Subject: Palletizing robot for bagging plants

Hello,

We rent out palletizing cells to plants that fill feed, cement and seed. We need a four-axis palletizing robot with a bag gripper, about 200 a year. The machines stay ours, and our own fitters repair them on site, often with no more than hand tools and a fork truck.

The bags are 25 kg, paper or woven plastic, dusty and often leaky, up to 320 mm wide and 150 mm thick. They wait on a table of 38 mm rollers at 60 mm pitch, and each must be lifted from there and set down flat. We need 8 bags a minute. A bag must not fall if the air fails. Later we will hang heavier grippers on the same robot, so the tool face must carry 180 kg, gripper included, and follow ISO 9409-1 with the 160 mm circle.

The infeed stands on one side and pallets on the other three. Pallets lie on the floor, 150 mm high, and bags are set down at up to 1.8 m. The gripper's middle must get from 1.5 to 2.6 m from the turning axis at all these heights. The robot is anchored to plain concrete and may cover 1.3 m square. It may weigh 2.5 t at most, because of our trucks.

Plants give us 400 V three-phase and air at 6 bar. The average draw should stay within 3.2 kW. Floors are hosed down, so gearboxes, motors, plugs and circuit boards must hold IP67. We also bolt our own scanners and hose carriers to the turning part, up to 20 kg a side.

This is a mid-priced machine. We will pay for parts that last and can be changed, but not for looks.

Regards,
Head of Technical Services

The designer's answer:

**What the pallet asks of the arm**

A bag lies flat on the rollers and flat on the pallet, so the gripper never tilts. It moves in three directions and turns about a vertical axis. A gantry would do that too, but its posts must stand outside three pallets, and the floor limit is 1.3 m square. So I choose an arm on a turning waist.

The shoulder stands 300 out from the waist axis. The lower arm is 1,280 long, the upper arm 1,350, and the tool axis lies 260 beyond the wrist. I keep the elbow between 20° and 160°. At 160° the wrist is 2,590 from the shoulder, which gives 3,150 of reach.

The hard case is the top of the stack. The tines sweep to 822 below the tool face as they open, so with 100 to spare the face must stand at 2.72 m. With the base on the floor, even the stretched arm gets only 1.98 m out at that height. On a pedestal 1,000 high it gets 2.87 m.

**Keeping the bag level, and the elbow light**

A driven wrist could hold the gripper level, but it puts one more motor and gearbox at the end of the arm. I use two levelling rods and a triangular link on the elbow instead. The upper rod's lever is shortest at both ends of travel: 450 × sin 20° = 154 mm. The rated load then puts 180 × 9.81 × 0.26 / 0.154 = 3.0 kN on it. A 45 × 4 steel tube buckles at about 120 kN.

The elbow's drive could sit at the elbow. Motor and reducer weigh about 125 kg, which would add 1,560 N m to the shoulder with the lower arm at 85°. I put it at the shoulder, opposite the lower arm's drive, and it works through a 500 mm parallel arm and a rod. Both drives are then identical, so the fitters carry one spare.

**Torques**

- **Lower arm.** Weights and rated load put about 8,000 N m on it at 85° (an estimate). The motor gives 30 N m × 185, or 4,900 N m after losses, and the reducer is rated 7,000. So the arm needs a balancer. A counterweight at 0.5 m would weigh 1.4 t. Three nested springs of together 47 N/mm, compressed by 338 mm from 5 kN, pull with about 21 kN on a lever of 320 mm. That takes off some 6,700 N m. The worst remainder lies near 45° and is about 2,800 N m.
- **Upper arm.** Wrist and load need (180 + 67) × 9.81 × 1.35 = 3,270 N m, and the arm itself about 550, against 4,900.
- **Waist.** The ratio is 37 × 116/24 = 179, for 4,500 N m rated and 12,000 peak. With about 2,000 kg m² at 2.6 m, the peak gives 6 rad/s².
- **Tool axis.** The ratio is 99, for 380 N m. Gripper and bag have about 9 kg m², so this gives 42 rad/s² before the rotor's share.

At 130°/s the shoulder motors run at 4,010 rpm, below their 4,500.

**Castings, and a mill that is too short**

At 200 a year, sand-cast ductile iron suits base, frame, arms, link and wrist housing. Patterns are affordable, and ribs, forks and hollow sections come in one piece. The upper arm has 12 mm walls. At 285 mm ahead of the elbow it is about 214 high and 174 wide, and wrist and load bend it to only 5 MPa there. Stiffness and pouring set its size.

Our mill takes 1,250 mm, and both arms are longer. Their forks are broached and their bores line-bored in a jig, then ground. A line-bored seat ends in a cone, so a ground ring makes each bearing's square shoulder. Elbow, wrist and link turn on replaceable tapered roller bearings with grease nipples.

The most stressed pivot piece is the elbow shaft, because the balancer hangs on its free end. Taking 22 kN to be safe, 130 mm from the foot of the shoulder's fillet, on a 50 mm section: 22,000 × 130 / 12,260 = 233 MPa. The ground 5 mm fillet raises that to about 385 MPa. The 42CrMo4 must be quenched and tempered to yield at 650, and its fatigue worked out.

The pedestal is welded from square tube and cut plate in S355, and stands on sixteen M16 anchors. Brackets on the frame's sides take the customer's scanners and hose carriers.

**Turning to all four sides**

A fixed stop has its own width, and so costs some of the full turn. I pivot a bar in a pocket of the base. The pin under the frame pushes it over, so the waist turns 180° each way. In a crash the bar's neck bends, and only the bar is replaced.

The cables rise through a tube in the hollow waist reducer. They are gripped only in the connector box and at the top of the tube, and twist along a loose loop of about 1.9 m. From there power, signals and air run inside both arms. A rotary union with a slip ring carries air and the bus across the tool axis.

**Holding a leaky bag**

Suction cups lose their grip on dusty woven cloth, so I lift from below. Two jaws carry nine 16 mm stainless tines each, at the rollers' 60 mm pitch. In the 22 mm gaps that leaves 3 mm a side. A cylinder of bore 63 gives 1,870 N at 6 bar, on a 100 mm lever 187 N m. Its end lock holds the jaw shut without air. A plate presses the bag down from above.

The gripper frame is T-slot extrusion, sawn bar and laser-cut aluminium plate, which need no tooling. It hangs under a steel column, which four M12 screws hold to the tool face.

**Assembly and repair**

The pedestal is anchored first, then come base, turret and waist motor, the lower and parallel arms, and their reducers and motors. Upper arm, wrist, link and rods follow. The balancer is fitted with the arm upright, when two jack screws take the springs' force off its eyes. Boards and covers come next, then the oil and the gripper.

A large motor weighs 27 kg and comes off with four screws and two plugs of different sizes. Push buttons on the turret release each brake. The brake leaves with its motor, so both arms must be locked, and the gearbox drained, before a shoulder motor is taken out. A prop could slip and let the arm fall on the fitter, so the lower arm and the parallel arm each carry an M20 bolt that locks them to the frame.

The lower arm is set upright and the upper arm level. If a drive is dead, the fork truck carries the arm there while its button is held. Then the mains are locked off, and each bolt is taken out and put back without the 20 mm sleeve under its head. Tightened against the lug, it reaches 7 or 8 mm into a hole in the cheek, less the tolerances of two cast faces, which must still be added up. The upright lower arm hardly loads its bolt. The upper arm's 3,820 N m put 16.1 kN on the other, 237 mm from the axis, and bend it to 16,100 × 12 / 540 = 358 MPa, against 640 for class 8.8. Both sleeves must be back under the bolts' heads before the mains come on, as the drives would bend the bolts.

**Check against the brief**

- Reach of 1.5 to 2.6 m at all heights: met. It is 2.87 m at the top of the stack, the tightest place. At 1.5 m the elbow closes to 42°, against 20° allowed.
- All four sides: met, 180° each way.
- 180 kg at the tool face: to be tested. The drives' rated torques hold it, but speed and endurance have to be shown.
- ISO 9409-1, 160 mm circle: met, with eleven M12 threads, a 12 mm dowel hole and a 100 mm pilot.
- Bag 320 wide and 150 thick: met, with 355 between the screw heads on the side plates and 283 under those of the raised hold-down plate.
- 8 bags a minute: to be tested. I plan 4.8 s of moves and 1.2 s of jaw strokes, so 10 a minute over a 95° swing and 8.2 over 180°.
- Lifting from the rollers and setting down flat: to be tested. The errors of table, tines and arm must first be shown to stay within 3 mm.
- Bag held without air: not shown yet. Each end lock sees under 400 N at rest, for which its maker must rate it.
- Floor space: met, 1.10 m square over the feet, and 1.18 m long with the connector box.
- Mass: to be tested. I estimate 2.2 t.
- 3.2 kW average: to be tested.
- IP67 for gearboxes, motors, plugs and boards: to be tested. The sheet-metal boxes round sockets and valve electronics keep off only splashes, and IP67 has yet to be specified for the signal sockets, motors and motor plugs.
- 20 kg a side: met. Even 0.5 m out, it puts only 2 kN on each M16 screw of the lower bracket, against a proof load of 91.
- Plain concrete: to be tested, with the sixteen anchors, after their pull is calculated.
- Repair on site with hand tools: to be tested on the first machine, locking bolts included.
- Price: not costed.

Two more points stay open. The balancer's can is welded shut, which keeps dust out and the springs safely in, but a broken spring means a new balancer. The springs' endurance must be calculated, and the buyer asked whether he accepts that spare. And the elbow shaft's fillet must be ground with care, since the whole balancer pull passes it at every cycle.

design.py (build123d, millimetres) builds the pieces and their assembly, and ends with product, the parts list, where each made piece names the folder of its shop programs. Its other words: bodies: what moves as one, the first standing still; joins: how the copies of a body hold; joints: a tree, each at 0 in the pose drawn; stops: copies that meet at the end of a range; loops: pins that close a linkage; couples: gears, screws, belts and cables; followers: pushed along until they touch; springs: their two ends; cables: drawn only; order: each copy with the way it comes from, and how far; show: about six seconds of the product at work; stands: false if it is held, hung or bolted down; mounted: what a wall, door or bench holds; pushed: stays until it is moved on; yearly: how many are made in a year; spec: the ratings, loads, sizes and flows of such a product; drives: what moves each axis; tools: tool points with their payload; unit: two parts of one bought reducer or screw. Part 1 of 6:

FILE: design.py
"""Four-axis bag palletizing robot: pedestal, parallelogram arm and fork gripper."""
import functools
import math
from collections import namedtuple

from build123d import *


# Fence, conveyors, pallet dispenser and controller are machines of their own.

# ---------------------------------------------------------------- axes and links
PEDESTAL_H = 1000
SHOULDER_X, SHOULDER_Z = 300, 800
LOWER_ARM, UPPER_ARM, CRANK = 1280, 1350, 500
FLANGE_X, FLANGE_Z = 260, -247
LEVEL_ARM, REAR_ANGLE, FRONT_ANGLE = 450, 158, 40
LOWER_ROD_Y, UPPER_ROD_Y, BALANCER_Y = -365, -143, 280
BALANCER_PIVOT = 325
DRAFT, CAST_STOCK = 1.5, 4
CAST_EDGE = 3  # the round on the frame's open edges and in cored recesses
EDGE_BREAK = 0.3  # on the cut edges of pieces that are too large to tumble
# Bores, working faces and bearing shoulders are all cut to size out of the foundry's stock, and the last GRIND_STOCK is ground.
GRIND_STOCK = 0.4

Drill = namedtuple("Drill", "at along d depth thread ream", defaults=(0, False))
Seat = namedtuple("Seat", "at along d depth beyond lead cone", defaults=(0, 0.6, False))  # a fitted bore; beyond is the bore behind its shoulder
# A line-bored seat ends in the 118 degree cone that its cutter leaves, and a ring on the cone makes the square shoulder
CONE_SLOPE, RING_RIM, RING_PLAY = math.tan(math.radians(31)), 1.5, 0.1
LEAD_SLOPE, RING_LEAD, PIN_LEAD, RUN_OUT = math.tan(math.radians(30)), 1.5, 0.2, 5  # lead-ins; the widest is where an O-ring enters
DOWEL_PRESS, DOWEL_PLAY, DOWEL_SLOT = 0.02, 0.02, 1.5
GAUGE_D = 8  # at each axis' zero, two reamed holes stand in line for the calibration pin
PITCH = {3: 0.5, 4: 0.7, 5: 0.8, 6: 1, 8: 1.25, 10: 1.5, 12: 1.75, 16: 2, 20: 2.5, 24: 3}
CLEAR = {3: 3.4, 4: 4.5, 5: 5.5, 6: 6.6, 8: 9, 10: 11, 12: 13.5, 16: 17.5, 20: 22, 24: 25}
CLINCH = {4: (5.4, 7.9, 2), 5: (6.4, 8.7, 2), 6: (8.7, 11, 4)}  # self-clinching nuts: hole, body, height
UP, DOWN, LEFT, RIGHT, FRONT, BACK = (0, 0, 1), (0, 0, -1), (0, 1, 0), (0, -1, 0), (1, 0, 0), (-1, 0, 0)


def polar(r, angle, about=(0, 0)):
    return about[0] + r * math.cos(math.radians(angle)), about[1] + r * math.sin(math.radians(angle))


def ring_of(r, count, first=0, about=(0, 0)):
    return [polar(r, first + k * 360 / count, about) for k in range(count)]


def corners(x, y, about=(0, 0)):
    return [(about[0] + i * x, about[1] + j * y) for i, j in ((1, 1), (-1, 1), (-1, -1), (1, -1))]


def turned_by(point, angle, about=(0, 0)):
    c, s = polar(1, angle)
    return about[0] + point[0] * c - point[1] * s, about[1] + point[0] * s + point[1] * c


def oval(at, length, height, slope=0):
    return [(*polar(s * (length - height) / 2, slope, at), height / 2) for s in (1, -1)]


def rounded(at, length, height, r, slope=0):
    return [(*turned_by(p, slope, at), r) for p in corners(length / 2 - r, height / 2 - r)]


REAR_PIVOT, FRONT_PIVOT = polar(LEVEL_ARM, REAR_ANGLE), polar(LEVEL_ARM, FRONT_ANGLE)
SHOULDER = (SHOULDER_X, SHOULDER_Z)

# ---------------------------------------------------------------- pedestal
FOOT_W, FOOT_CUT, FOOT_T, ANCHOR_AT = 250, 55, 19.05, 101
FOOT_OPENINGS = [(x, y, 18) for x, y in ring_of(ANCHOR_AT, 4)]  # for M16 floor anchors
LEG_W, LEG_WALL, LEG_R, LEG_OUT, KNEE_Z, LEG_LEAN = 150, 8, 12, 585, 540, 22
DECK_W, DECK_CUT, DECK_T, DECK_Z, DECK_HOLE = 920, 140, 50.8, 900, 400
PLATE_CHAMFER = 1.5  # breaks the deck's flame-cut edges
POST_W, POST_WALL, POST_R, POST_SIDE, POST_CORNER = 60, 5, 8, 315, 440
SEAT_T, SEAT_R, SEAT_HOLE = 31.3, 352, 340
LEG_RISE = DECK_Z - DECK_T - KNEE_Z
LEG_SLANT = LEG_RISE / math.cos(math.radians(LEG_LEAN))
POST_H = PEDESTAL_H - DECK_Z - SEAT_T
LEG_VENT, POST_VENT = Drill((-LEG_W / 2, 0, 60), FRONT, 6, LEG_WALL + 3), Drill((-POST_W / 2, 0, POST_H / 2), FRONT, 4, POST_WALL + 3)

# ---------------------------------------------------------------- drive units, with the flanges that their makers give them for this arm
Motor = namedtuple("Motor", "side length flange pilot circle screw shaft out stator bore core brake resolver bearing rear_bearing socket seal")
BIG_MOTOR = Motor(180, 240, 18, 130, 215, 12, 32, 58, 156, 100, (40, 155), (165, 195), (222, 236), (35, 72, 17, 6), (25, 52, 15, 203), 70, (142, 3))
SMALL_MOTOR = Motor(86, 175, 10, 60, 100, 6, 14, 32, 70, 44, (22, 112), (118, 138), (156, 168), (17, 35, 10, 4), (12, 28, 8, 143), 150, (65, 2))
SOCKET_H, SOCKET_PITCH, PLUG_L, SOCKET_DS = 10, 32, 36, (23, 17)  # two sockets on each motor, which can't be mixed up: M23 for power, M17 for resolver, thermistor and brake
KEY = {32: (10, 3), 14: (5, 2)}  # DIN 6885: width, and height above the shaft
Reducer = namedtuple("Reducer", "carrier bore length flange back bearing hollow orbit journal sun spur posts")
WAIST_GEAR = Reducer(180, 205, 138, 42, 36, 24, 60, 125, 16, 78, 15, (100, 168))
SHOULDER_GEAR = Reducer(145, 170, 120, 40, 32, 22, 0, 80, 17, 25, 14, (96, 136))
WRIST_GEAR = Reducer(70, 83, 60, 20, 16, 10, 18, 47, 7, 28, 6, (36, 64))
WAIST_RATIO, SHOULDER_RATIO, WRIST_RATIO = 37, 185, 33
WAIST_MODULE, WAIST_PINION, WAIST_WHEEL, WAIST_MOTOR_ANGLE = 3, 24, 116, 122
WRIST_MODULE, WRIST_PINION, WRIST_WHEEL, WRIST_MOTOR_ANGLE = 1.5, 21, 63, 90
WAIST_MOTOR_AT = polar(WAIST_MODULE * (WAIST_PINION + WAIST_WHEEL) / 2, WAIST_MOTOR_ANGLE)
WRIST_MOTOR_AT = polar(WRIST_MODULE * (WRIST_PINION + WRIST_WHEEL) / 2, WRIST_MOTOR_ANGLE, (FLANGE_X, 0))
Wheel = namedtuple("Wheel", "module teeth width bore recess web circle screw")
CENTRE_GEAR = Wheel(WAIST_MODULE, WAIST_WHEEL, 24, 140, 300, 12, 172, 8)
WRIST_CENTRE_GEAR = Wheel(WRIST_MODULE, WRIST_WHEEL, 12, 48, 76, 7, 64, 4)
BACKLASH = 0.02  # of the module, off each gear's teeth; their flanks are also ground after hardening
PINION_PRESS = 0.05  # of the waist pinion
# The wrist pinion slides onto its key, and a screw in the shaft's centre thread draws its hub against the shaft's shoulder, so no press loads the motor's bearings
PINION_PLAY, PINION_HUB_D, PINION_L, PINION_SINK_D, PINION_SINK, SHAFT_SHORT = 0.03, 26, 24, 20, 3, 0.5
PINION_SCREW, PINION_WASHER, CENTRE_THREAD = (5, 12), (5.5, 18, 2), 12.5  # washer ISO 7094, centre hole DIN 332-DS M5
SHAFT_TIP, SHAFT_SHOULDER = PINION_SINK + SHAFT_SHORT - SMALL_MOTOR.out, PINION_L - SMALL_MOTOR.out
# O-rings as bore and cord, squeezed 20 to 25%
WAIST_O_RING, FLANGE_O_RING, CHEEK_O_RING, WRIST_O_RING, TUBE_O_RING = (515, 3), (360, 3), (370, 4), (179, 2), (96, 2.5)
OUTPUT_O_RINGS = (195, 3), (270, 3)  # inside and outside a shoulder reducer's output screws
FACE_GROOVE, GROOVE_W, CHEEK_O_RING_Z, WRIST_O_RING_Z, SPIGOT_H = 0.8, 1.36, (15.5, 124), 4.3, 7  # depth and width in cords


def band(r0, r1, z0, z1):
    return [(r0, z0), (r1, z0), (r1, z1), (r0, z1)]


def face_groove(size, z, way):
    middle, half = sum(size) / 2, GROOVE_W * size[1] / 2
    return band(middle - half, middle + half, z, z + way * FACE_GROOVE * size[1])


def round_groove(size, z):
    half = GROOVE_W * size[1] / 2
    return band(size[0] / 2, size[0] / 2 + size[1], z - half, z + half)


def motor_screws(m, about=(0, 0), angle=0):
    return ring_of(m.circle / 2, 4, 45 + angle, about)


# ---------------------------------------------------------------- base
BASE_H, BASE_R, BASE_WALL, BASE_PAD_R, BASE_PAD_T, BASE_BORE = 215, 352, 20, 182, 35, 160
LUG_SQUARE, LUG_W, LUG_TIP, LUG_T = 372, 250, 497, 40
BASE_RIBS, SPOUT_X, SPOUT_W, SPOUT_Z = 28, -378, 300, (15, 165)
FOOT_BOLTS = [turned_by((412, v), a) for a in (45, 135, 225, 315) for v in (-50, 50)]
JACK_HOLES = ring_of(472, 4, 45)  # hold it on the mill
BASE_SCREWS, BASE_SPOT_D = ring_of(150, 18, 10), 27
LOCATING_PINS, LOCATING_D, LOCATING_DEPTH = ring_of(440, 2, 135), 16, 28  # a round pin and a diamond pin
WAIST_DOWEL_AT, WAIST_DRAIN_AT, WAIST_GAUGE_AT = polar(115, 120), polar(108, 33), (-297, -72)
SPOUT_SCREWS = corners(128, 50, (0, 90))
EARTH_AT, BOX_PORT_Z, CABLE_PORT_D = (-128, 90), 92, 80  # (y, z)
# The stop of axis 1 is a bar that swings over in a pocket, so that the axis reaches 180 degrees both ways.
# In a crash its neck bends at 50 to 70 kN, and with the brake it takes 5 kJ
SWING_R, SWING_Z, SWING_L, SWING_W, SWING_NECK, SWING_T, SWING_ANGLE, SWING_PIN = 330, 200, 175, 50, 30, 50.8, 27, (20, 90)
SWING_BOSS_X, SWING_BOSS_W, SWING_BOSS_TOP, SWING_POCKET = -280, 200, 238, 52.5
WAIST_STOP_D, WAIST_STOP_L, STOP_BUFFER = 60, 65, (50, 66, 62)  # the pin's shank, how far it stands out, and its polyurethane sleeve
SWING_HOLE = Drill((0, 0, SWING_T), DOWN, SWING_PIN[0] + 0.5, SWING_T + 8)
BASE_CLAMP_HOLES = [Drill((x, y, LUG_T), DOWN, CLEAR[6], LUG_T + 10) for x, y in JACK_HOLES]
BASE_FOOT_HOLES = [*[Drill((x, y, LUG_T), DOWN, CLEAR[24], LUG_T + 10) for x, y in FOOT_BOLTS], *[Drill((x, y, LUG_T), DOWN, LOCATING_D, LUG_T + 8, ream=True) for x, y in LOCATING_PINS]]
BASE_REAR_HOLES = [*[Drill((SPOUT_X, y, z), FRONT, 8, 24, 18) for y, z in SPOUT_SCREWS + [EARTH_AT]], Drill((SPOUT_X, 0, SWING_Z), FRONT, SWING_PIN[0] - DOWEL_PRESS, SWING_BOSS_X - SPOUT_X + 8, ream=True),
                   Drill((*WAIST_GAUGE_AT, SWING_BOSS_TOP), DOWN, GAUGE_D, 20, ream=True)]
BASE_TOP_HOLES = [*[Drill((x, y, BASE_H), DOWN, CLEAR[16], BASE_PAD_T + 11) for x, y in BASE_SCREWS], Drill((*WAIST_DRAIN_AT, BASE_H), DOWN, 25, BASE_PAD_T + 13),
                  Drill((*WAIST_DOWEL_AT, BASE_H), DOWN, 12 - DOWEL_PRESS, 26, ream=True)]
BASE_SPOTS = [Drill((x, y, BASE_H - BASE_PAD_T - CAST_STOCK), UP, BASE_SPOT_D, CAST_STOCK) for x, y in BASE_SCREWS]
BASE_PILOT = Seat((0, 0, BASE_H), DOWN, BASE_BORE, BASE_PAD_T + CAST_STOCK + 1)
SEAT_HOLES = [*[Drill((x, y, SEAT_T), DOWN, 24, SEAT_T + 16, SEAT_T + 7) for x, y in FOOT_BOLTS], *[Drill((x, y, SEAT_T), DOWN, LOCATING_D - DOWEL_PRESS, SEAT_T + 8, ream=True) for x, y in LOCATING_PINS]]

# ---------------------------------------------------------------- connector box; sheet is 11 gauge
SHEET, SHEET_R, CORNER_GAP = 3.04, 3.2, 0.2
Tray = namedtuple("Tray", "length width flanges holes slant windows", defaults=(0, ()))  # holes: (face, u, v, d); on a flange, v is the height
HOOD_TOP, HOOD_L, HOOD_W, HOOD_H, PLATE_X = 205, 245, 610, 190, -540
PLATE_W, PLATE_H, PLATE_Z, PLATE_FLOOR = HOOD_W - 2 * SHEET, 186, 108.5, SPOUT_X - PLATE_X - 4  # the connector plate, which also closes the floor, and its sockets
INLETS = {"signal": (-108, 32), "customer": (108, 32), "air": (170, 20)}  # y, thread
POWER_FLANGE, POWER_WINDOW, POWER_SCREWS, POWER_DEPTH = (43, 140), (35, 112), corners(16, 65), 26  # a bulkhead housing of size 24B
INLET_U = BOX_PORT_Z - PLATE_Z
PLATE_SCREW_Z = (60, 160)
HATCH, LID_SCREWS, LID_LIP, LID_EAVE = ((45, 0), 122, 520), corners(45, 280, (45, 0)), 20, 6
CONNECTOR_BOX = Tray(HOOD_L, HOOD_W, {"+x": HOOD_H, "+y": HOOD_H, "-y": HOOD_H},
                     [("+x", -y, HOOD_TOP - z, CLEAR[8]) for y, z in SPOUT_SCREWS + [EARTH_AT]] + [("+x", 0, HOOD_TOP - BOX_PORT_Z, CABLE_PORT_D)]
                     + [(s, PLATE_X + 22 - SPOUT_X + HOOD_L / 2, HOOD_TOP - z, CLEAR[6]) for s in ("+y", "-y") for z in PLATE_SCREW_Z]
                     + [("base", u, v, CLINCH[6][0]) for u, v in LID_SCREWS], 55, [HATCH])
BOX_LID = Tray(HOOD_L + LID_EAVE, HOOD_W + 2 * SHEET + 1.5, {"+y": LID_LIP, "-y": LID_LIP}, [("base", u + LID_EAVE / 2 + 1, v, CLEAR[6] + 1) for u, v in LID_SCREWS])
CONNECTOR_PLATE = Tray(PLATE_H, PLATE_W, {"+x": 24, "-x": PLATE_FLOOR, "+y": PLATE_FLOOR, "-y": PLATE_FLOOR},
                       [("base", INLET_U, -y, d + 0.5) for y, d in INLETS.values()] + [("base", INLET_U + u, v, CLINCH[4][0]) for u, v in POWER_SCREWS]
                       + [(s, z - PLATE_Z, 22, CLINCH[6][0]) for s in ("+y", "-y") for z in PLATE_SCREW_Z], windows=[((INLET_U, 0), *POWER_WINDOW)])

# ---------------------------------------------------------------- frame
FLOOR_Z, FLOOR_TOP, RECESS_R, GEAR_GAP = 380, 438, 256, 3  # the waist pinion and its shaft run GEAR_GAP above the reducer's spigot
MOTOR_PAD_Z = FLOOR_Z + SPIGOT_H + GEAR_GAP + BIG_MOTOR.out
RECESS_TOP = MOTOR_PAD_Z - BIG_MOTOR.out + CENTRE_GEAR.width + 2 + GEAR_GAP
CHEEK_IN, CHEEK_OUT, CHEEK_R, CHEEK_WALL, CHEEK_PAD = 165, 300, 270, 18, 4
CHEEK_BORE, CHEEK_RING_T, FLANGE_R = 376, 32, 225
CHEEK = [(*SHOULDER, CHEEK_R), (60, 345, 30), (408, 345, 30)]
FRAME_FLOOR = [(420, 270, 30), (-130, 270, 30), (-30, 0, 290), (-130, -270, 30), (420, -270, 30)]
FRAME_EAR_AT = (SHOULDER_X + REAR_PIVOT[0], SHOULDER_Z + REAR_PIVOT[1])
BALANCER_AT = (SHOULDER_X, SHOULDER_Z + BALANCER_PIVOT)
EYE_CENTRE = 29  # from the face of an ear to the middle of its rod
RING_SCREWS = ring_of(272, 24, 7.5)
CHEEK_SCREWS = ring_of(209, 20, 9)
CARRIER_SCREWS = [polar(118, a + b) for a in (0, 120, 240) for b in (-19.5, -6.5, 6.5, 19.5)]
CARRIER_DOWEL_AT = (-118, 0)
TUBE_D, TUBE_SCREWS = 100, ring_of(62, 4, WAIST_MOTOR_ANGLE + 45)
STOP_R, STOP_D, AXIS_2_STOP, AXIS_3_STOP = 243, 40, 225, 300  # stop pins: angles from +x toward +z
BRACKET_X, BRACKET_Z, POST_AT = (-100, 100), 409, (78, 592)
CHEEK_STUDS, CHEEK_STUD_R = [(SHOULDER_X + s * 152, 610) for s in (1, -1)], 13  # two small tapped bosses on the right cheek
BOARD_WINDOW_AT, BOARD_WINDOW, BOARD_COVER = (265, 502), (260, 84), (296, 118)  # in the left cheek
COVER_SCREWS = [(69 * k, z) for k in range(-2, 3) for z in (-51, 51)]
OVAL_AT, OVAL, OVAL_COVER, OVAL_SCREW = (280, 515), (96, 56), (136, 80), 58
CABLE_PORT_AT, GROMMET_AT, GROMMET_D, WAIST_FILL_AT = (125, 492), (455, 568), 32, polar(200, 200)
# The cables' places in their seals, as (x, z, diameter)
MOTOR_CABLES = [(-5, 0, 12), (5, 4, 6), (5, -4, 6)]
PORT_CABLES = {"power 2": (0, 26, 12), "brakes": (-7, 6, 7), "measure": (13, 6, 9), "resolver 1": (-24, -16, 6), "brake 1": (-24, -8, 6), "resolver 3": (20, -12, 6), "brake 3": (10, -12, 6),
               "resolver 6": (-10, -26, 6), "brake 6": (-2, -26, 6)}
HARNESS = {"power": (-21, 9), "bus": (-10, 9), "air": (2, 10), "resolver": (13, 6), "brake": (21, 6)}  # across the bundle in the arms, and diameter
# The bundle of axis 1 is gripped only in the connector box and at the top of the cable tube. Between them it lies loose in a loop, and twists along 1.9 m.
BUNDLE = {"power 1": (135, 12), "power 2": (0, 12), "power 3": (270, 12), "power 6": (225, 9), "brakes": (315, 7), "signal": (180, 9), "customer": (45, 9), "air": (90, 10)}  # angle in the tube, and diameter
BUNDLE_R, LOOP_R, LOOP_Z, LOOP_IN_R, LOOP_OUT_R, RISER_R = 26, 235, 34, 80, 107, 70
LOOP_START = 180 + math.degrees(math.asin(LOOP_IN_R / (LOOP_R + LOOP_IN_R)))
LOOP_OUT = 180 - math.degrees(math.acos(LOOP_OUT_R / (LOOP_R - LOOP_OUT_R)))  # the bend from the loop toward the axis
IN_BUNDLE = {name: polar(BUNDLE_R, angle + 90 - LOOP_OUT) for name, (angle, _) in BUNDLE.items()}  # to the left of its middle, and above it
WRIST_LINES = {"bus": -6, "air": 6}  # across the wrist tube
PIN_D, STOP_BOSS_R, STOP_BOSS_L = 40, 36, 60
STOP_SIDES = ((1, AXIS_2_STOP), (-1, AXIS_3_STOP))


def cone_depth(ring, d):
    """How far the cone under a ring (bore, outside) lies behind its face, at the diameter d."""
    return RING_RIM + (ring[1] - d) / 2 * CONE_SLOPE


def coned(seat, ring):
    return seat._replace(depth=seat.depth + cone_depth(ring, seat.d), cone=True)


def pin_bore(at, mouth, end, d=PIN_D):
    """Drilled from the solid and ground, from one y to another."""
    return Seat((at[0], mouth, at[1]), LEFT if end > mouth else RIGHT, d, abs(end - mouth) + 2, 0, PIN_LEAD)


def hole_mouth(at, along, d):
    """Where a countersink meets a hole that is there."""
    return Drill(at, along, d, 1)


def far_mouth(seat):
    """The end of a pin's bore that is away from its lead-in."""
    return hole_mouth(tuple(v + way * (seat.depth - 2) for v, way in zip(seat.at, seat.along)), tuple(-way for way in seat.along), seat.d)


STOP_FACE = CHEEK_IN - 2
STOP_BORES = [pin_bore(polar(STOP_R, a, SHOULDER), s * STOP_FACE, s * (CHEEK_IN + STOP_BOSS_L)) for s, a in STOP_SIDES]
EAR_BORES = [pin_bore(FRAME_EAR_AT, LOWER_ROD_Y + EYE_CENTRE, -274)._replace(lead=0.6), pin_bore(BALANCER_AT, BALANCER_Y - EYE_CENTRE, 192)._replace(lead=0.6)]
CHEEK_BORES = [Seat((SHOULDER_X, s * y, SHOULDER_Z), (0, -s, 0), CHEEK_BORE, wall + 2, 0, RING_LEAD) for s in (1, -1) for y, wall in ((CHEEK_OUT, CHEEK_RING_T), (CHEEK_IN + CHEEK_WALL, CHEEK_WALL))]
WAIST_PILOT, WAIST_STOP_BORE = Seat((0, 0, FLOOR_Z), UP, 2 * RECESS_R, 9), Seat((SWING_R, 0, FLOOR_Z), UP, WAIST_STOP_D, FLOOR_TOP - FLOOR_Z + 1)
TUBE_SEAT, WAIST_MOTOR_SEAT = Seat((0, 0, MOTOR_PAD_Z), DOWN, TUBE_D, MOTOR_PAD_Z - RECESS_TOP + 1, 0, RING_LEAD), Seat((*WAIST_MOTOR_AT, MOTOR_PAD_Z), DOWN, BIG_MOTOR.pilot, 8, 84)
# Small holes in floor and ears hold the frame on the mill
FLOOR_CLAMPS, EAR_CLAMPS = [(410, 110), (410, -110), (-280, 125), (-280, -125)], [(-30, 900), (10, 985), (255, 1085), (345, 1085)]
FRAME_CLAMP_HOLES = [*[Drill((x, y, FLOOR_TOP), DOWN, 8, FLOOR_TOP - FLOOR_Z + 8) for x, y in FLOOR_CLAMPS], *[Drill((x, -CHEEK_OUT + CHEEK_PAD, z), LEFT, 8, 26) for x, z in EAR_CLAMPS[:2]],
                     *[Drill((x, 192, z), LEFT, 8, 64) for x, z in EAR_CLAMPS[2:]]]
FRAME_HOLES = [
    *[Drill((x, y, FLOOR_Z), UP, 16, 38, 30) for x, y in RING_SCREWS],
    *[Drill((x, y, MOTOR_PAD_Z), DOWN, 12, 26, 20) for x, y in motor_screws(BIG_MOTOR, WAIST_MOTOR_AT, WAIST_MOTOR_ANGLE)],
    *[Drill((x, y, MOTOR_PAD_Z), DOWN, 6, 17, 13) for x, y in TUBE_SCREWS],
    *[Drill((SHOULDER_X + x, s * CHEEK_OUT, SHOULDER_Z + z), (0, -s, 0), 12, CHEEK_RING_T + 8, CHEEK_RING_T + 4) for s in (1, -1) for x, z in CHEEK_SCREWS],
    *[Drill((x, s * CHEEK_OUT, BRACKET_Z), (0, -s, 0), 16, 31, 25) for s in (1, -1) for x in BRACKET_X],
    *[Drill((POST_AT[0], s * CHEEK_OUT, POST_AT[1]), (0, -s, 0), 16, 34, 29) for s in (1, -1)],
    *[Drill((BOARD_WINDOW_AT[0] + x, CHEEK_OUT, BOARD_WINDOW_AT[1] + z), RIGHT, 5, 15, 11) for x, z in COVER_SCREWS],
    *[Drill((OVAL_AT[0] + s * OVAL_SCREW, -CHEEK_OUT, OVAL_AT[1]), LEFT, 5, 15, 11) for s in (1, -1)],
    Drill((GROMMET_AT[0], CHEEK_OUT, GROMMET_AT[1]), RIGHT, GROMMET_D, 36),
    Drill((*WAIST_FILL_AT, MOTOR_PAD_Z), DOWN, 16, 38, 18),
    *[Drill((x, -CHEEK_OUT, z), LEFT, 8, 19, 14) for x, z in CHEEK_STUDS],
    Drill((*WAIST_GAUGE_AT, FLOOR_Z), UP, GAUGE_D, FLOOR_TOP - FLOOR_Z + 4, ream=True),
]
LOWER_BRACKET = (320, 110, 50.8)
LOWER_BRACKET_PLAN = [(-160, 0), (160, 0), (160, 96), (146, 110), (-146, 110), (-160, 96)]
LOWER_BRACKET_HOLES = [*[Drill((x, LOWER_BRACKET[1], LOWER_BRACKET[2] / 2), RIGHT, CLEAR[16], LOWER_BRACKET[1] + 7) for x in BRACKET_X], Drill((0, LOWER_BRACKET[1], LOWER_BRACKET[2] / 2), RIGHT, 20, 44, 34)]
BRACKET_SEATS = [hole._replace(d=27, depth=22) for hole in LOWER_BRACKET_HOLES[:2]]
BRACKET_TOP_HOLES = [Drill((s * 135, LOWER_BRACKET[1] / 2, LOWER_BRACKET[2]), DOWN, 16, 40, 30) for s in (1, -1)]
SPACER_BAR_X, SPACER_BAR_W, SPACER_BAR_T, SPACER_LAND = (-135, 55), 44, 32, (34, 3)  # the upper bracket, from its screw; it has a land at each end
SPACER_LANDS = [x + s * SPACER_LAND[0] / 2 for x, s in zip(SPACER_BAR_X, (1, -1))]
UPPER_BRACKET_HOLES = [Drill((0, 0, SPACER_BAR_T), DOWN, CLEAR[16], SPACER_BAR_T + 7), *[Drill((x, 0, SPACER_BAR_T - SPACER_LAND[1]), DOWN, 12, 26, 19) for x in SPACER_LANDS]]
UPPER_BRACKET_SEAT = UPPER_BRACKET_HOLES[0]._replace(d=27, depth=17)
CASE_FLANGE_T, COVER_RIM_T, COVER_FIELD_T, COVER_T, COVER_BOSS_R, MOTOR_RING_R, OUTPUT_Y = 12, 11, 23, 26, 194, 132, 160
OIL_PLUGS = [polar(152, a) for a in (90, 150, 270)]
MOTOR_FLANGE = [(65, -6), (65, COVER_T - 1), (66, COVER_T), (MOTOR_RING_R, COVER_T), (MOTOR_RING_R + 1, COVER_FIELD_T), (COVER_BOSS_R - 4, COVER_FIELD_T), (COVER_BOSS_R, COVER_FIELD_T - 4),
                (COVER_BOSS_R, COVER_RIM_T), (FLANGE_R - 2, COVER_RIM_T), (FLANGE_R, COVER_RIM_T - 2), (FLANGE_R, 0), (169.95, 0), (169.95, -5), (169, -6)]
MOTOR_FLANGE_HOLES = [*[Drill((x, y, COVER_RIM_T), DOWN, CLEAR[12], COVER_RIM_T + 6) for x, y in CHEEK_SCREWS], *[Drill((x, y, COVER_T), DOWN, 12, 27, 22) for x, y in motor_screws(BIG_MOTOR)],
                      *[Drill((x, y, COVER_FIELD_T), DOWN, 16, COVER_FIELD_T + 13, 18) for x, y in OIL_PLUGS]]
HOOD_DEPTH, HOOD_SCREWS = 45, ring_of(84, 4, 0)
MOTOR_HOOD_HOLES = [Drill((x, y, HOOD_DEPTH), DOWN, CLEAR[5], HOOD_DEPTH + 3) for x, y in HOOD_SCREWS]

# ---------------------------------------------------------------- arms; rows: place, low, high, right, left, corner radius
HUB_R, HUB_RIGHT, HUB_ROOM, HUB_PILOT, LOWER_WALL = 212, -102, (-66, 124), 80, 12
LOWER_ROWS = [(0, -38, 190, -98, 156, 28), (140, -38, 216, -98, 156, 28), (280, -40, 221, -98, 156, 28), (550, -41, 205, -98, 156, 28), (800, -48, 177, -100, 154, 28),
              (900, -53, 160, -108, 152, 27), (1000, -58, 140, -132, 149, 26), (1100, -63, 117, -145, 147, 24), (1200, -67, 91, -146, 146, 22), (1270, -68, 70, -146, 146, 20)]
PRONG_IN, PRONG_OUT, PRONG_R = 105, 150, 80
ROOF = ((-80, 1075), (170, 935))  # the slanted floor of the fork, as (x, z)
CLAMP_D, LOWER_CLAMP_AT, UPPER_CLAMP_AT = 70, (50, 1028), (130, 58)  # the harness is clamped on both sides of the elbow
ARM_WINDOWS, ARM_WINDOW = (400, 860), (190, 80)  # in the rear wall
BUFFER_D, BUFFER_H, LUG_TIP_T, LUG_ROOT_T = 44, 40, 36, 76  # the lugs are stronger than the stop pins, which bend in a crash
FOLD_ANGLE, FOLD_Z, OUTPUT_PAD_R = 72, LOWER_ARM / 2, 150  # a buffer meets the parallel rod before the castings do, whichever way the arms fold
AXIS_2_RANGE, AXIS_3_RANGE, OVERRUN = (-42, 85), (-20, 120), 1.5
BUFFER_GAP = math.degrees(math.asin((STOP_D / 2 + BUFFER_H) / STOP_R)) + OVERRUN


def lug_angles(stop, travel):
    """Where the two buffer lugs stand on a hub, and the way each faces."""
    return (stop + travel[1] + BUFFER_GAP, -1), (stop + travel[0] - BUFFER_GAP, 1)


def buffer_seats(stop, travel, y):
    return [((x, y, z), (way * tx, 0, way * tz)) for a, way in lug_angles(stop, travel) for (x, z), (tx, tz) in [(polar(STOP_R, a), polar(1, a + 90))]]


def lug_holes(stop, travel, lug):
    """Where the calibration pin and the locking bolt pass through a buffer lug."""
    a, way = lug_angles(stop, travel)[lug]
    return [turned_by((r, -way * back), a) for r, back in (GAUGE_IN_LUG, LOCK_IN_LUG)]


def fork_bores(x, z, outside, inside):
    """Both prongs in line."""
    return [pin_bore((x, z), s * outside, s * inside, JOURNAL_D + FORK_PLAY) for s in (1, -1)]


def nipple_holes(at, along, depth):
    return [Drill(at, along, 6, 13, 9), Drill(at, along, 3 if depth <= 30 else 4, depth)]


# Sleeves and spacers are ground to suit the bearings and the fork as measured: 0.05 of preload, and STACK_PLAY until the nut is drawn up.
BUFFER_Y, JOURNAL_D, FORK_PLAY, STACK_PLAY = 135, 49.98, 0.04, 0.1
GAUGE_IN_LUG, LOCK_IN_LUG = (260, 26), (234, 35)  # radius, and distance behind the buffer's face
# A bolt in a lug of each arm locks it to the frame while its motor is off. In service a sleeve under its head keeps its point inside the lug.
LOCK_BOLT, LOCK_SLEEVE = (20, 60), (21, 30, 20)
LOWER_BUFFERS, PARALLEL_BUFFERS = buffer_seats(AXIS_2_STOP, AXIS_2_RANGE, BUFFER_Y), buffer_seats(AXIS_3_STOP, AXIS_3_RANGE, -BUFFER_Y)
(LOWER_GAUGE_AT, LOWER_LOCK_AT), (PARALLEL_GAUGE_AT, PARALLEL_LOCK_AT) = lug_holes(AXIS_2_STOP, AXIS_2_RANGE, 0), lug_holes(AXIS_3_STOP, AXIS_3_RANGE, 1)
FRAME_HOLES += [Drill((SHOULDER_X + x, s * CHEEK_IN, SHOULDER_Z + z), (0, s, 0), GAUGE_D, 14, ream=True) for s, (x, z) in ((1, LOWER_GAUGE_AT), (-1, PARALLEL_GAUGE_AT))]
FRAME_HOLES += [Drill((SHOULDER_X + x, s * CHEEK_IN, SHOULDER_Z + z), (0, s, 0), CLEAR[20], 15) for s, (x, z) in ((1, LOWER_LOCK_AT), (-1, PARALLEL_LOCK_AT))]  # blind, as the left cheek holds the boards
ROD_DEPTH, ROD_W, ROD_WEB, ROD_EYE_R = 96, 50, 14, 64
FOLD_X = ROD_DEPTH / 2 + BUFFER_H - CRANK * math.cos(math.radians(FOLD_ANGLE))
FOLD_BUFFER = ((FOLD_X, 0, FOLD_Z), BACK)
DISC_IN, DISC_R, FORK_IN, FORK_OUT, FORK_R, FORK_BOSS_R = -112, 205, 28.5, 60, 66, 44
LOWER_ARM_HOLES = [*[Drill((x, OUTPUT_Y, z), RIGHT, 16, 47, 41) for x, z in CARRIER_SCREWS], *[Drill(at, tuple(-v for v in way), 10, 21, 16) for at, way in (*LOWER_BUFFERS, FOLD_BUFFER)],
                   Drill((CARRIER_DOWEL_AT[0], OUTPUT_Y, CARRIER_DOWEL_AT[1]), RIGHT, 12 - DOWEL_PRESS, 26, ream=True), Drill((LOWER_GAUGE_AT[0], OUTPUT_Y - 3, LOWER_GAUGE_AT[1]), RIGHT, GAUGE_D, 50, ream=True),
                   Drill((LOWER_LOCK_AT[0], OUTPUT_Y - 3, LOWER_LOCK_AT[1]), RIGHT, LOCK_BOLT[0], 54, 47)]
ELBOW_FORK = fork_bores(0, LOWER_ARM, PRONG_OUT, PRONG_IN + STACK_PLAY / 2)
ELBOW_FILLET = 5  # ground, at the elbow shaft's shoulder, where the balancer bends it
ELBOW_CHAMFER = ELBOW_FILLET + 0.5  # in the left prong's mouth, clear of the fillet
STUB_D, STUB_ROOT = 109.9, HUB_RIGHT - 1  # the hub bearing finds its place along the stub, and is bonded there
PARALLEL_SIDE = [(0, 0, DISC_R), (-335, 127, -138), (-CRANK, 0, FORK_R + 3), (-300, -80, 52)]
PARALLEL_PLAN = [(290, -OUTPUT_Y), (290, DISC_IN), (-228, DISC_IN), (-345, FORK_OUT - 2), (-600, FORK_OUT - 2), (-600, -FORK_OUT + 2), (-425, -FORK_OUT + 2), (-262, -OUTPUT_Y + 2), (-215, -OUTPUT_Y + 2)]
TOOLING_HOLES = ring_of(184, 3, 60)  # hold it on the mill
PARALLEL_CLAMP_HOLES = [Drill((x, -OUTPUT_Y, z), LEFT, CLEAR[6], 52) for x, z in TOOLING_HOLES]
# No anvil reaches behind the parallel arm between the cheeks, so its dowel slides in by hand, and is shut in between the floors of its two holes
PARALLEL_FACE_HOLES = [*[Drill((x, -OUTPUT_Y, z), LEFT, 16, 42, 34) for x, z in CARRIER_SCREWS], Drill((CARRIER_DOWEL_AT[0], -OUTPUT_Y, CARRIER_DOWEL_AT[1]), LEFT, 12 + DOWEL_PLAY, 22.5, ream=True)]
PARALLEL_LUG_HOLES = [*[Drill(at, tuple(-v for v in way), 10, 21, 16) for at, way in PARALLEL_BUFFERS], Drill((PARALLEL_GAUGE_AT[0], 3 - OUTPUT_Y, PARALLEL_GAUGE_AT[1]), LEFT, GAUGE_D, 50, ream=True),
                      Drill((PARALLEL_LOCK_AT[0], 3 - OUTPUT_Y, PARALLEL_LOCK_AT[1]), LEFT, LOCK_BOLT[0], 54, 47)]
PARALLEL_PILOT = Seat((0, -OUTPUT_Y, 0), LEFT, HUB_PILOT, 21)
ROD_FORK = fork_bores(-CRANK, 0, FORK_OUT, FORK_IN + STACK_PLAY / 2)

UPPER_WALL, ELBOW_HUB_R, ELBOW_HUB_Y, WRIST_PRONG_IN, WRIST_BOSS_R, WRIST_BOSS_Y, WRIST_SEAT_Y = 12, 72, 100, 75, 58, 128, 106
UPPER_ROWS = [(x, z0, z1, -w, w, r) for x, z0, z1, w, r in [
    (-505, -20, 52, 55, 16), (-420, 2, 102, 57, 18), (-337, 10, 168, 68, 22), (-260, 12, 250, 82, 25), (-185, 12, 308, 91, 26), (-100, 12, 330, 95, 26), (0, 14, 326, 96, 26), (120, 46, 311, 95, 26),
    (285, 72, 286, 87, 26), (400, 76, 264, 80, 25), (600, 49, 225, 74, 24), (900, 8, 167, 68, 22), (1130, -25, 122, 67, 22), (1200, -35, 106, 84, 22), (1270, -44, 84, 106, 20), (1345, -48, 50, 108, 18)]]
UPPER_WINDOWS = [((530, 154), 270, 70, -9), ((70, 205), 220, 66, -7)]  # middle, length, height, slope
PLAQUE, PLAQUE_Y = ((905, 88), 200, 80, -9), 73
TAIL_SLOT_X, ROD_RELIEF, ROD_RELIEF_R = -372, 40, 20  # the fork's slot runs further in the underside, where the parallel rod lies when the arms fold onto their buffer
CONE_WASHER = (50.2, 74)  # under the wrist shaft's head and nut
WRIST_FORK = fork_bores(UPPER_ARM, 0, WRIST_SEAT_Y, WRIST_PRONG_IN + STACK_PLAY / 2)
UPPER_THREADS = [(361, 195, 83), (361, 159, 83), (1134, 61, 68), (1134, 25, 68), (22, 270, 97)]  # for the user's equipment, on both sides: x, z and half the width
# Grease nipples, each where its hole begins and the way it goes in
ELBOW_NIPPLE, LINK_NIPPLE, WRIST_NIPPLE = ((0, 40, -71.5), UP), ((0, -230, -61), UP), ((-41, 12, -41), (0.5 ** 0.5, 0, 0.5 ** 0.5))
ROD_NIPPLES = [((-ROD_EYE_R, -13.2, z), FRONT) for z in (0, LOWER_ARM)]
UPPER_ARM_HOLES = [*[Drill((x, s * y, z), (0, -s, 0), 10, 23, 18) for x, z, y in UPPER_THREADS for s in (1, -1)], *nipple_holes(*ELBOW_NIPPLE, 36)]
ROD_HOLES = [hole for nipple in ROD_NIPPLES for hole in nipple_holes(*nipple, 22)]

# ---------------------------------------------------------------- pivots, triangular link and levelling rods
PIVOT_BEARING, PIVOT_SEAL, SPACER_L = (50, 90, 32), (62, 90, 10), 17  # 33210 tapered roller bearing
ROD_BEARING, EYE_BEARING, HUB_BEARING = (50, 90, 23), (40, 80, 23), (110, 170, 28)  # NUP 2210, 62208 and 6022
BALANCER_BEARING = (40, 80, 28)  # sealed spherical roller bearing 22208, 90 kN static
ROD_SEAL = (62, 80, 10)
JAW_BEARING = (25, 47, 12)  # 6005
SEAT_DEPTH, SEAT_FIT, PILOT_PLAY = 44, 0.05, 0.1  # seats are P7, as the outer rings turn under their load
PIVOT_SEAT, ROD_SEAT, ROD_SEAL_SEAT, HUB_SEAT = (size[1] - SEAT_FIT for size in (PIVOT_BEARING, ROD_BEARING, ROD_SEAL, HUB_BEARING))
PIVOT_RING, HUB_RING = (81, PIVOT_SEAT - RING_PLAY), (158, HUB_SEAT - RING_PLAY)
EYE_SEAT, JAW_SEAT = EYE_BEARING[1] - 0.02, JAW_BEARING[1] - 0.03  # M7 and N7
LINK_IN, LINK_OUT, LINK_WALL, LINK_HUB_R, LINK_HUB_OUT = UPPER_ROD_Y - EYE_CENTRE, -288, 9, 62, -298
LINK = [(0, 0, LINK_HUB_R - 6), (*FRONT_PIVOT, 44), (*REAR_PIVOT, 50)]
LINK_FRONT_OUT, LINK_CREASES = -222, (-150, 90)
PANEL = 2.5  # how deep the panels lie between the ribs of link and horn
LINK_PANELS = [[(-325, 170, 12), (-200, 100, 12), (-206, 190, 12)], [(150, 258, 12), (166, 166, 12), (270, 264, 12)], rounded((-24, 195), 86, 46, 12, 9)]
LINK_BORES = [pin_bore(REAR_PIVOT, LOWER_ROD_Y + EYE_CENTRE, -284), pin_bore(FRONT_PIVOT, LINK_IN, LINK_FRONT_OUT - 12)]
LINK_HOLES = [Drill((-20, LINK_OUT, 195), LEFT, 22, 20), *nipple_holes(*LINK_NIPPLE, 26)]
LINK_SEAT = -LINK_HUB_OUT - 22  # the outer face of the link's outer bearing
HUB_CORE = 78  # between a pivot's two bearings


def bearing_seats(face):
    """For two opposed tapered roller bearings, in a hub whose faces stand at +-face."""
    return [coned(Seat((0, s * face, 0), (0, -s, 0), PIVOT_SEAT, SEAT_DEPTH, HUB_CORE), PIVOT_RING) for s in (1, -1)]


LINK_SEATS = [coned(Seat((0, y, 0), along, PIVOT_SEAT, depth, HUB_CORE), PIVOT_RING) for y, along, depth in ((LINK_IN, RIGHT, SEAT_DEPTH), (LINK_HUB_OUT, LEFT, PIVOT_BEARING[2] - LINK_SEAT - LINK_HUB_OUT))]
LOWER_SEATS = [Seat((0, OUTPUT_Y, 0), RIGHT, HUB_PILOT, OUTPUT_Y - HUB_ROOM[1] + 1), coned(Seat((0, HUB_RIGHT, 0), LEFT, HUB_SEAT, HUB_BEARING[2], 154), HUB_RING)]
ROD_SEATS = [[coned(Seat((0, -ROD_W / 2, z), LEFT, ROD_SEAT, (ROD_W + ROD_BEARING[2]) / 2, ROD_SEAL_SEAT), PIVOT_RING), Seat((0, ROD_W / 2, z), RIGHT, ROD_SEAL_SEAT, ROD_W / 2 - 5)] for z in (0, LOWER_ARM)]
CAP_SEATS = [coned(Seat((UPPER_ARM, s * WRIST_BOSS_Y, 0), (0, -s, 0), PIVOT_SEAT, WRIST_BOSS_Y - WRIST_SEAT_Y, JOURNAL_D), CONE_WASHER) for s in (1, -1)]

EYE_R, EYE_W, EYE_NECK, EYE_END, EYE_SPIGOT, EYE_SHOULDER = 50, 50, 45, 66, 20, 6
LEVEL_TUBE, LEVEL_WALL = 45, 4
EYE_SPIGOT_R = LEVEL_TUBE / 2 - LEVEL_WALL - 0.2
PIN_SHANK, PIN_COLLAR = 38, 10


def stepped(*steps, bore=0, lead=1, sink=0):
    """A turned outline from (diameter, from, to) steps, with lead-in chamfers at both ends; sink is that of the bore."""
    points = [p for d, z0, z1 in steps for p in ((d / 2, z0), (d / 2, z1))]
    (r0, z0), (r1, z1) = points[0], points[-1]
    inside = [(bore / 2, z1 - sink), (bore / 2, z0 + sink)] if sink else []
    return [(bore / 2 + sink, z0), (r0 - lead, z0), (r0, z0 + lead), *points[1:-1], (r1, z1 - lead), (r1 - lead, z1), (bore / 2 + sink, z1), *inside]


def threaded_end(d, z, length):
    """Relief and fine thread for a KM locknut."""
    return (d - 2.6, z, z + RELIEF), (d, z + RELIEF, z + length)


def fork_pin(length):
    return (JOURNAL_D, 0, length - 1), *threaded_end(50, length - 1, PIVOT_THREAD)


EYE_THREAD, PIVOT_THREAD, RELIEF = 13, 14, 3
SHANK_D = PIN_D + 0.065  # ground, in a ground bore
EYE_PIN = stepped((SHANK_D, -PIN_SHANK, 0), (50, 0, PIN_COLLAR), (40, PIN_COLLAR, PIN_COLLAR + 22), *threaded_end(40, PIN_COLLAR + 22, EYE_THREAD))
BALANCER_SEAT, BALANCER_THREAD, BALANCER_SHANK = BALANCER_BEARING[2] - 1, 11, 56
BALANCER_PIN = stepped((SHANK_D, -BALANCER_SHANK, 0), (50, 0, PIN_COLLAR), (40, PIN_COLLAR, PIN_COLLAR + BALANCER_SEAT), *threaded_end(40, PIN_COLLAR + BALANCER_SEAT, BALANCER_THREAD))
ROD_PIN = stepped((64, -7, 0), *fork_pin(2 * FORK_OUT))
WRIST_SHAFT = stepped((64, -7, 0), *fork_pin(2 * WRIST_SEAT_Y))
SPANNER_HOLES = [Drill((x, 0, -7), UP, 6, 9) for x in (-18, 18)]  # a pin spanner holds the head while the nut is turned
ELBOW_STUB = BALANCER_Y - EYE_CENTRE + PIN_COLLAR - PRONG_OUT
ELBOW_RELIEF = -ELBOW_STUB - BALANCER_SEAT
ELBOW_SHAFT = stepped((40, ELBOW_RELIEF - BALANCER_THREAD, ELBOW_RELIEF - RELIEF), (37.4, ELBOW_RELIEF - RELIEF, ELBOW_RELIEF), (40, ELBOW_RELIEF, -ELBOW_STUB), (50, -ELBOW_STUB, -ELBOW_STUB + PIN_COLLAR),
                      (68, -ELBOW_STUB + PIN_COLLAR, 0), *fork_pin(PRONG_OUT + LINK_SEAT))
TOMMY_HOLE = Drill((0, -34, -ELBOW_STUB / 2), LEFT, 10, 30)
SLEEVE_L = {"elbow": 2 * (ELBOW_HUB_Y - SEAT_DEPTH), "link": LINK_SEAT + LINK_IN - SEAT_DEPTH - PIVOT_BEARING[2]}  # between two cones: sets the preload
SLEEVE_D, SLEEVE_END, SLEEVE_SINK = 74, (61, 4), 2.5  # it drops only 2 in its hub, and the shaft lifts it on the chamfer
STOP_SHANK = 55
STOP_PIN = stepped((SHANK_D, -STOP_SHANK, 0), (50, 0, 3), (STOP_D, 3, 51))
WAIST_SHANK_D, WAIST_COLLAR = WAIST_STOP_D + 0.075, WAIST_STOP_L - STOP_BUFFER[2]
WAIST_STOP_PIN = stepped((WAIST_SHANK_D, -STOP_SHANK, 0), (STOP_BUFFER[1], 0, WAIST_COLLAR), (STOP_BUFFER[0] - 0.1, WAIST_COLLAR, WAIST_STOP_L))
CAP_SKIRT, CAP_PRESS = 5, 0.09


def cap_outline(seat, rim, boss=0):
    r = (seat + CAP_PRESS) / 2
    crown = [(rim / 2 - 1.5, 4.5), (boss / 2, 4.5), (boss / 2 - 1, 6)] if boss else [(rim / 2 - 3, 6)]
    return [(0, -CAP_SKIRT), (r - 0.5, -CAP_SKIRT), (r, -CAP_SKIRT + 1.5), (r, 0), (rim / 2, 0), (rim / 2, 3), *crown, (0, 6)]


EYE_CAP, PIVOT_CAP = cap_outline(EYE_SEAT, 88, 44), cap_outline(PIVOT_SEAT, 104)
TUBE_BORE, TUBE_O_RING_Z, WRIST_TUBE_BORE, WRIST_TUBE_SEAL = 88, -16, 28, (32, 42, 7)
CABLE_TUBE, TUBE_GROOVE = stepped((TUBE_D - PILOT_PLAY, BASE_H + 5 - MOTOR_PAD_Z, 0), (140, 0, 6), bore=TUBE_BORE, sink=3), round_groove(TUBE_O_RING, TUBE_O_RING_Z)
CABLE_TUBE_HOLES = [Drill((x, y, 6), DOWN, CLEAR[6], 9) for x, y in TUBE_SCREWS]
WRIST_TUBE_D = WRIST_TUBE_SEAL[0] - 0.08
WRIST_TUBE_L = 109
WRIST_TUBE = stepped((WRIST_TUBE_D, -WRIST_TUBE_L, 0), (39, 0, 3), bore=WRIST_TUBE_BORE, lead=0.5, sink=0.6)

# ---------------------------------------------------------------- balancer; z runs down from the upper eye
# Both eyes are welded all round, to the lid and to the piston rod: the bevel is filled, with a 9 fillet on top
CAN_D, CAN_WALL, CAN_TOP, CAN_END, CAN_LID_T, CAN_RIM, PISTON_ROD_D = 219, 6, EYE_END, 745, 20, 10, 70
CAN_L, SOCKET_R, SOCKET_DEPTH = CAN_END - CAN_TOP - CAN_RIM, 18.6, 24  # the socket takes an eye's spigot

CAN_BORE, GLAND_T, PISTON_Z, PISTON_T, PISTON_H, NUT_WELL = CAN_D - 2 * CAN_WALL, 10, 92, 16, 42, (70, 12)
BALANCER_L = LOWER_ARM - BALANCER_PIVOT
# Outside, wire, coils and free length, from the outer spring inward
SPRINGS = {"Outer spring": (201, 19, 9.5, 740), "Middle spring": (157, 15, 12.5, 740), "Inner spring": (121, 12, 15.5, 690)}
SPRING_STEP, STEP_DS = 5, [outer - 2 * wire - 2 for outer, wire, _, _ in SPRINGS.values()]  # each spring is centred on a step at both ends
SPRING_ENDS = {name: (PISTON_Z + PISTON_T + k * SPRING_STEP, CAN_END - GLAND_T - k * SPRING_STEP) for k, name in enumerate(SPRINGS)}
# Two jack screws in the lid push the piston down, and take the springs' force off the eyes while the balancer is fitted or removed
JACK_SCREWS, JACK_SCREW, JACK_GAP = ring_of(78, 2), (12, 40), 2
LID_HOLES = [Drill((x, y, 0), UP, JACK_SCREW[0], CAN_LID_T + 8, CAN_LID_T + 4) for x, y in JACK_SCREWS]
BUSH_D, BUSH_TOP, GUIDE_RING, WIPER = 76, -40, (197, CAN_BORE - 0.25, 12), (70, 80, 7)
BUSH_SEAT, GROUND_ROD_D = (BUSH_D - 0.05) / 2, PISTON_ROD_D - 0.18  # 0.09 of play is left once the bush is pressed in and the rod is chromed
CAN_R, CAN_SPIGOT, WELD_BEVEL, WIPER_Z = CAN_D / 2, CAN_BORE / 2 - 0.3, 3, CAN_RIM - WIPER[2]
CAN_LID = [(SOCKET_R, 0), (CAN_R - 3, 0), (CAN_R, 3), (CAN_R, CAN_RIM - WELD_BEVEL), (CAN_R - WELD_BEVEL, CAN_RIM), (CAN_SPIGOT, CAN_RIM), (CAN_SPIGOT, CAN_LID_T - 1), (CAN_SPIGOT - 1, CAN_LID_T), (SOCKET_R, CAN_LID_T)]
CAN_GLAND = [(BUSH_SEAT + 0.6, BUSH_TOP),
             *stepped((STEP_DS[2], BUSH_TOP, -GLAND_T - 2 * SPRING_STEP), (STEP_DS[1], -GLAND_T - 2 * SPRING_STEP, -GLAND_T - SPRING_STEP), (STEP_DS[0], -GLAND_T - SPRING_STEP, -GLAND_T))[1:-3], (STEP_DS[0] / 2, -GLAND_T),
             (CAN_SPIGOT - 1, -GLAND_T), (CAN_SPIGOT, 1 - GLAND_T), (CAN_SPIGOT, 0), (CAN_R - WELD_BEVEL, 0), (CAN_R, WELD_BEVEL), (CAN_R, CAN_RIM - 3), (CAN_R - 3, CAN_RIM),
             (WIPER[1] / 2 + 0.5, CAN_RIM), (WIPER[1] / 2, CAN_RIM - 0.5), (WIPER[1] / 2, WIPER_Z), (BUSH_SEAT, WIPER_Z), (BUSH_SEAT, BUSH_TOP + 0.6)]
PISTON = [(NUT_WELL[0] / 2, 0), *stepped((GUIDE_RING[0] - PILOT_PLAY, 0, GUIDE_RING[2]), (CAN_BORE - 3, GUIDE_RING[2], PISTON_T), (STEP_DS[0], PISTON_T, PISTON_T + SPRING_STEP), (STEP_DS[1], PISTON_T + SPRING_STEP, PISTON_T + 2 * SPRING_STEP),
                                          (STEP_DS[2], PISTON_T + 2 * SPRING_STEP, PISTON_H), bore=40.1)[1:], (40.1 / 2, NUT_WELL[1]), (NUT_WELL[0] / 2, NUT_WELL[1])]
GUIDE_BAND = stepped((GUIDE_RING[1], 0, GUIDE_RING[2]), bore=GUIDE_RING[0], sink=0.5)  # bronze, greased for life; it is bonded on the piston
PISTON_VENTS = [Drill((x, y, PISTON_H), DOWN, 6, PISTON_H + 4) for x, y in ring_of(41.5, 8)]  # let the air pass
ROD_TOP, ROD_END = PISTON_Z + PISTON_H, BALANCER_L - EYE_END
PISTON_ROD = [*stepped((40, PISTON_Z, PISTON_Z + 10), (37.4, PISTON_Z + 10, PISTON_Z + 13), (40, PISTON_Z + 13, ROD_TOP), (GROUND_ROD_D, ROD_TOP, ROD_END))[:-1], (SOCKET_R, ROD_END),
              (SOCKET_R, ROD_END - SOCKET_DEPTH), (12.5, ROD_END - SOCKET_DEPTH), (12.5, ROD_END - SOCKET_DEPTH - 2), (0, ROD_END - SOCKET_DEPTH - 9.5)]

# ---------------------------------------------------------------- wrist
WRIST_HUB_Y, WRIST_HUB_R, HORN_Y, HORN_T = 70, 58, UPPER_ROD_Y + EYE_CENTRE, 40
SLEEVE_L["wrist"] = 2 * (WRIST_HUB_Y - SEAT_DEPTH)
DRUM_Z, DRUM_TOP, DRUM_R, DRUM_BORE, DRUM_ROOF, WRIST_OUTPUT_Z = -160, -107, 112, 182, -123, -211
HORN = [(*FRONT_PIVOT, 48), (112, 30, -26), (88, -20, 20), (88, -72, 20), (160, -138, 20), (292, -138, 20)]
HORN_POCKET = [(322, 200, 18), (170, 0, 20), (190, -80, 20), (275, -80, 20)]
WRIST_NECK = [(0, 0, WRIST_HUB_R - 4), (168, -140, 18), (172, -100, 14), (128, -14, 14)]
WRIST_CASE_SCREWS, DISK_SCREWS = ring_of(101, 12, 15), [polar(39, a + b) for a in (0, 120, 240) for b in (-28, 0, 28)]
WRIST_PLUGS, WRIST_BORE = [(FLANGE_X + 64, -12), (FLANGE_X - 50, -36)], pin_bore(FRONT_PIVOT, HORN_Y, HORN_Y + HORN_T)  # for filling, and for air and the dipstick
WRIST_DRAIN_Z, DISK_DOWEL_AT, UNION_SCREW_AT = 24, (57, 0), polar(39, 60)
DRUM_BOSS_X, DRUM_BOSS_Z = FLANGE_X + DRUM_R + 5, DRUM_Z + 20
# A tab hangs from the horn's foot beside the turning disk
TAB_T, TAB_R, TAB_PINS, TAB_PIN, DISK_T = 9.53, 10, (-14, 14), (6, 20), 22
TAB_L = DRUM_BOSS_Z - FLANGE_Z - DISK_T / 2
TAB = [(0, 0, TAB_R), *((x, TAB_L, TAB_R) for x in TAB_PINS[::-1])]
TAB_HOLES = [Drill((0, 0, TAB_T), DOWN, GAUGE_D, TAB_T + 5, ream=True), Drill((0, TAB_L, TAB_T), DOWN, CLEAR[8], TAB_T + 4), *[Drill((x, TAB_L, TAB_T), DOWN, TAB_PIN[0], TAB_T + 3) for x in TAB_PINS]]
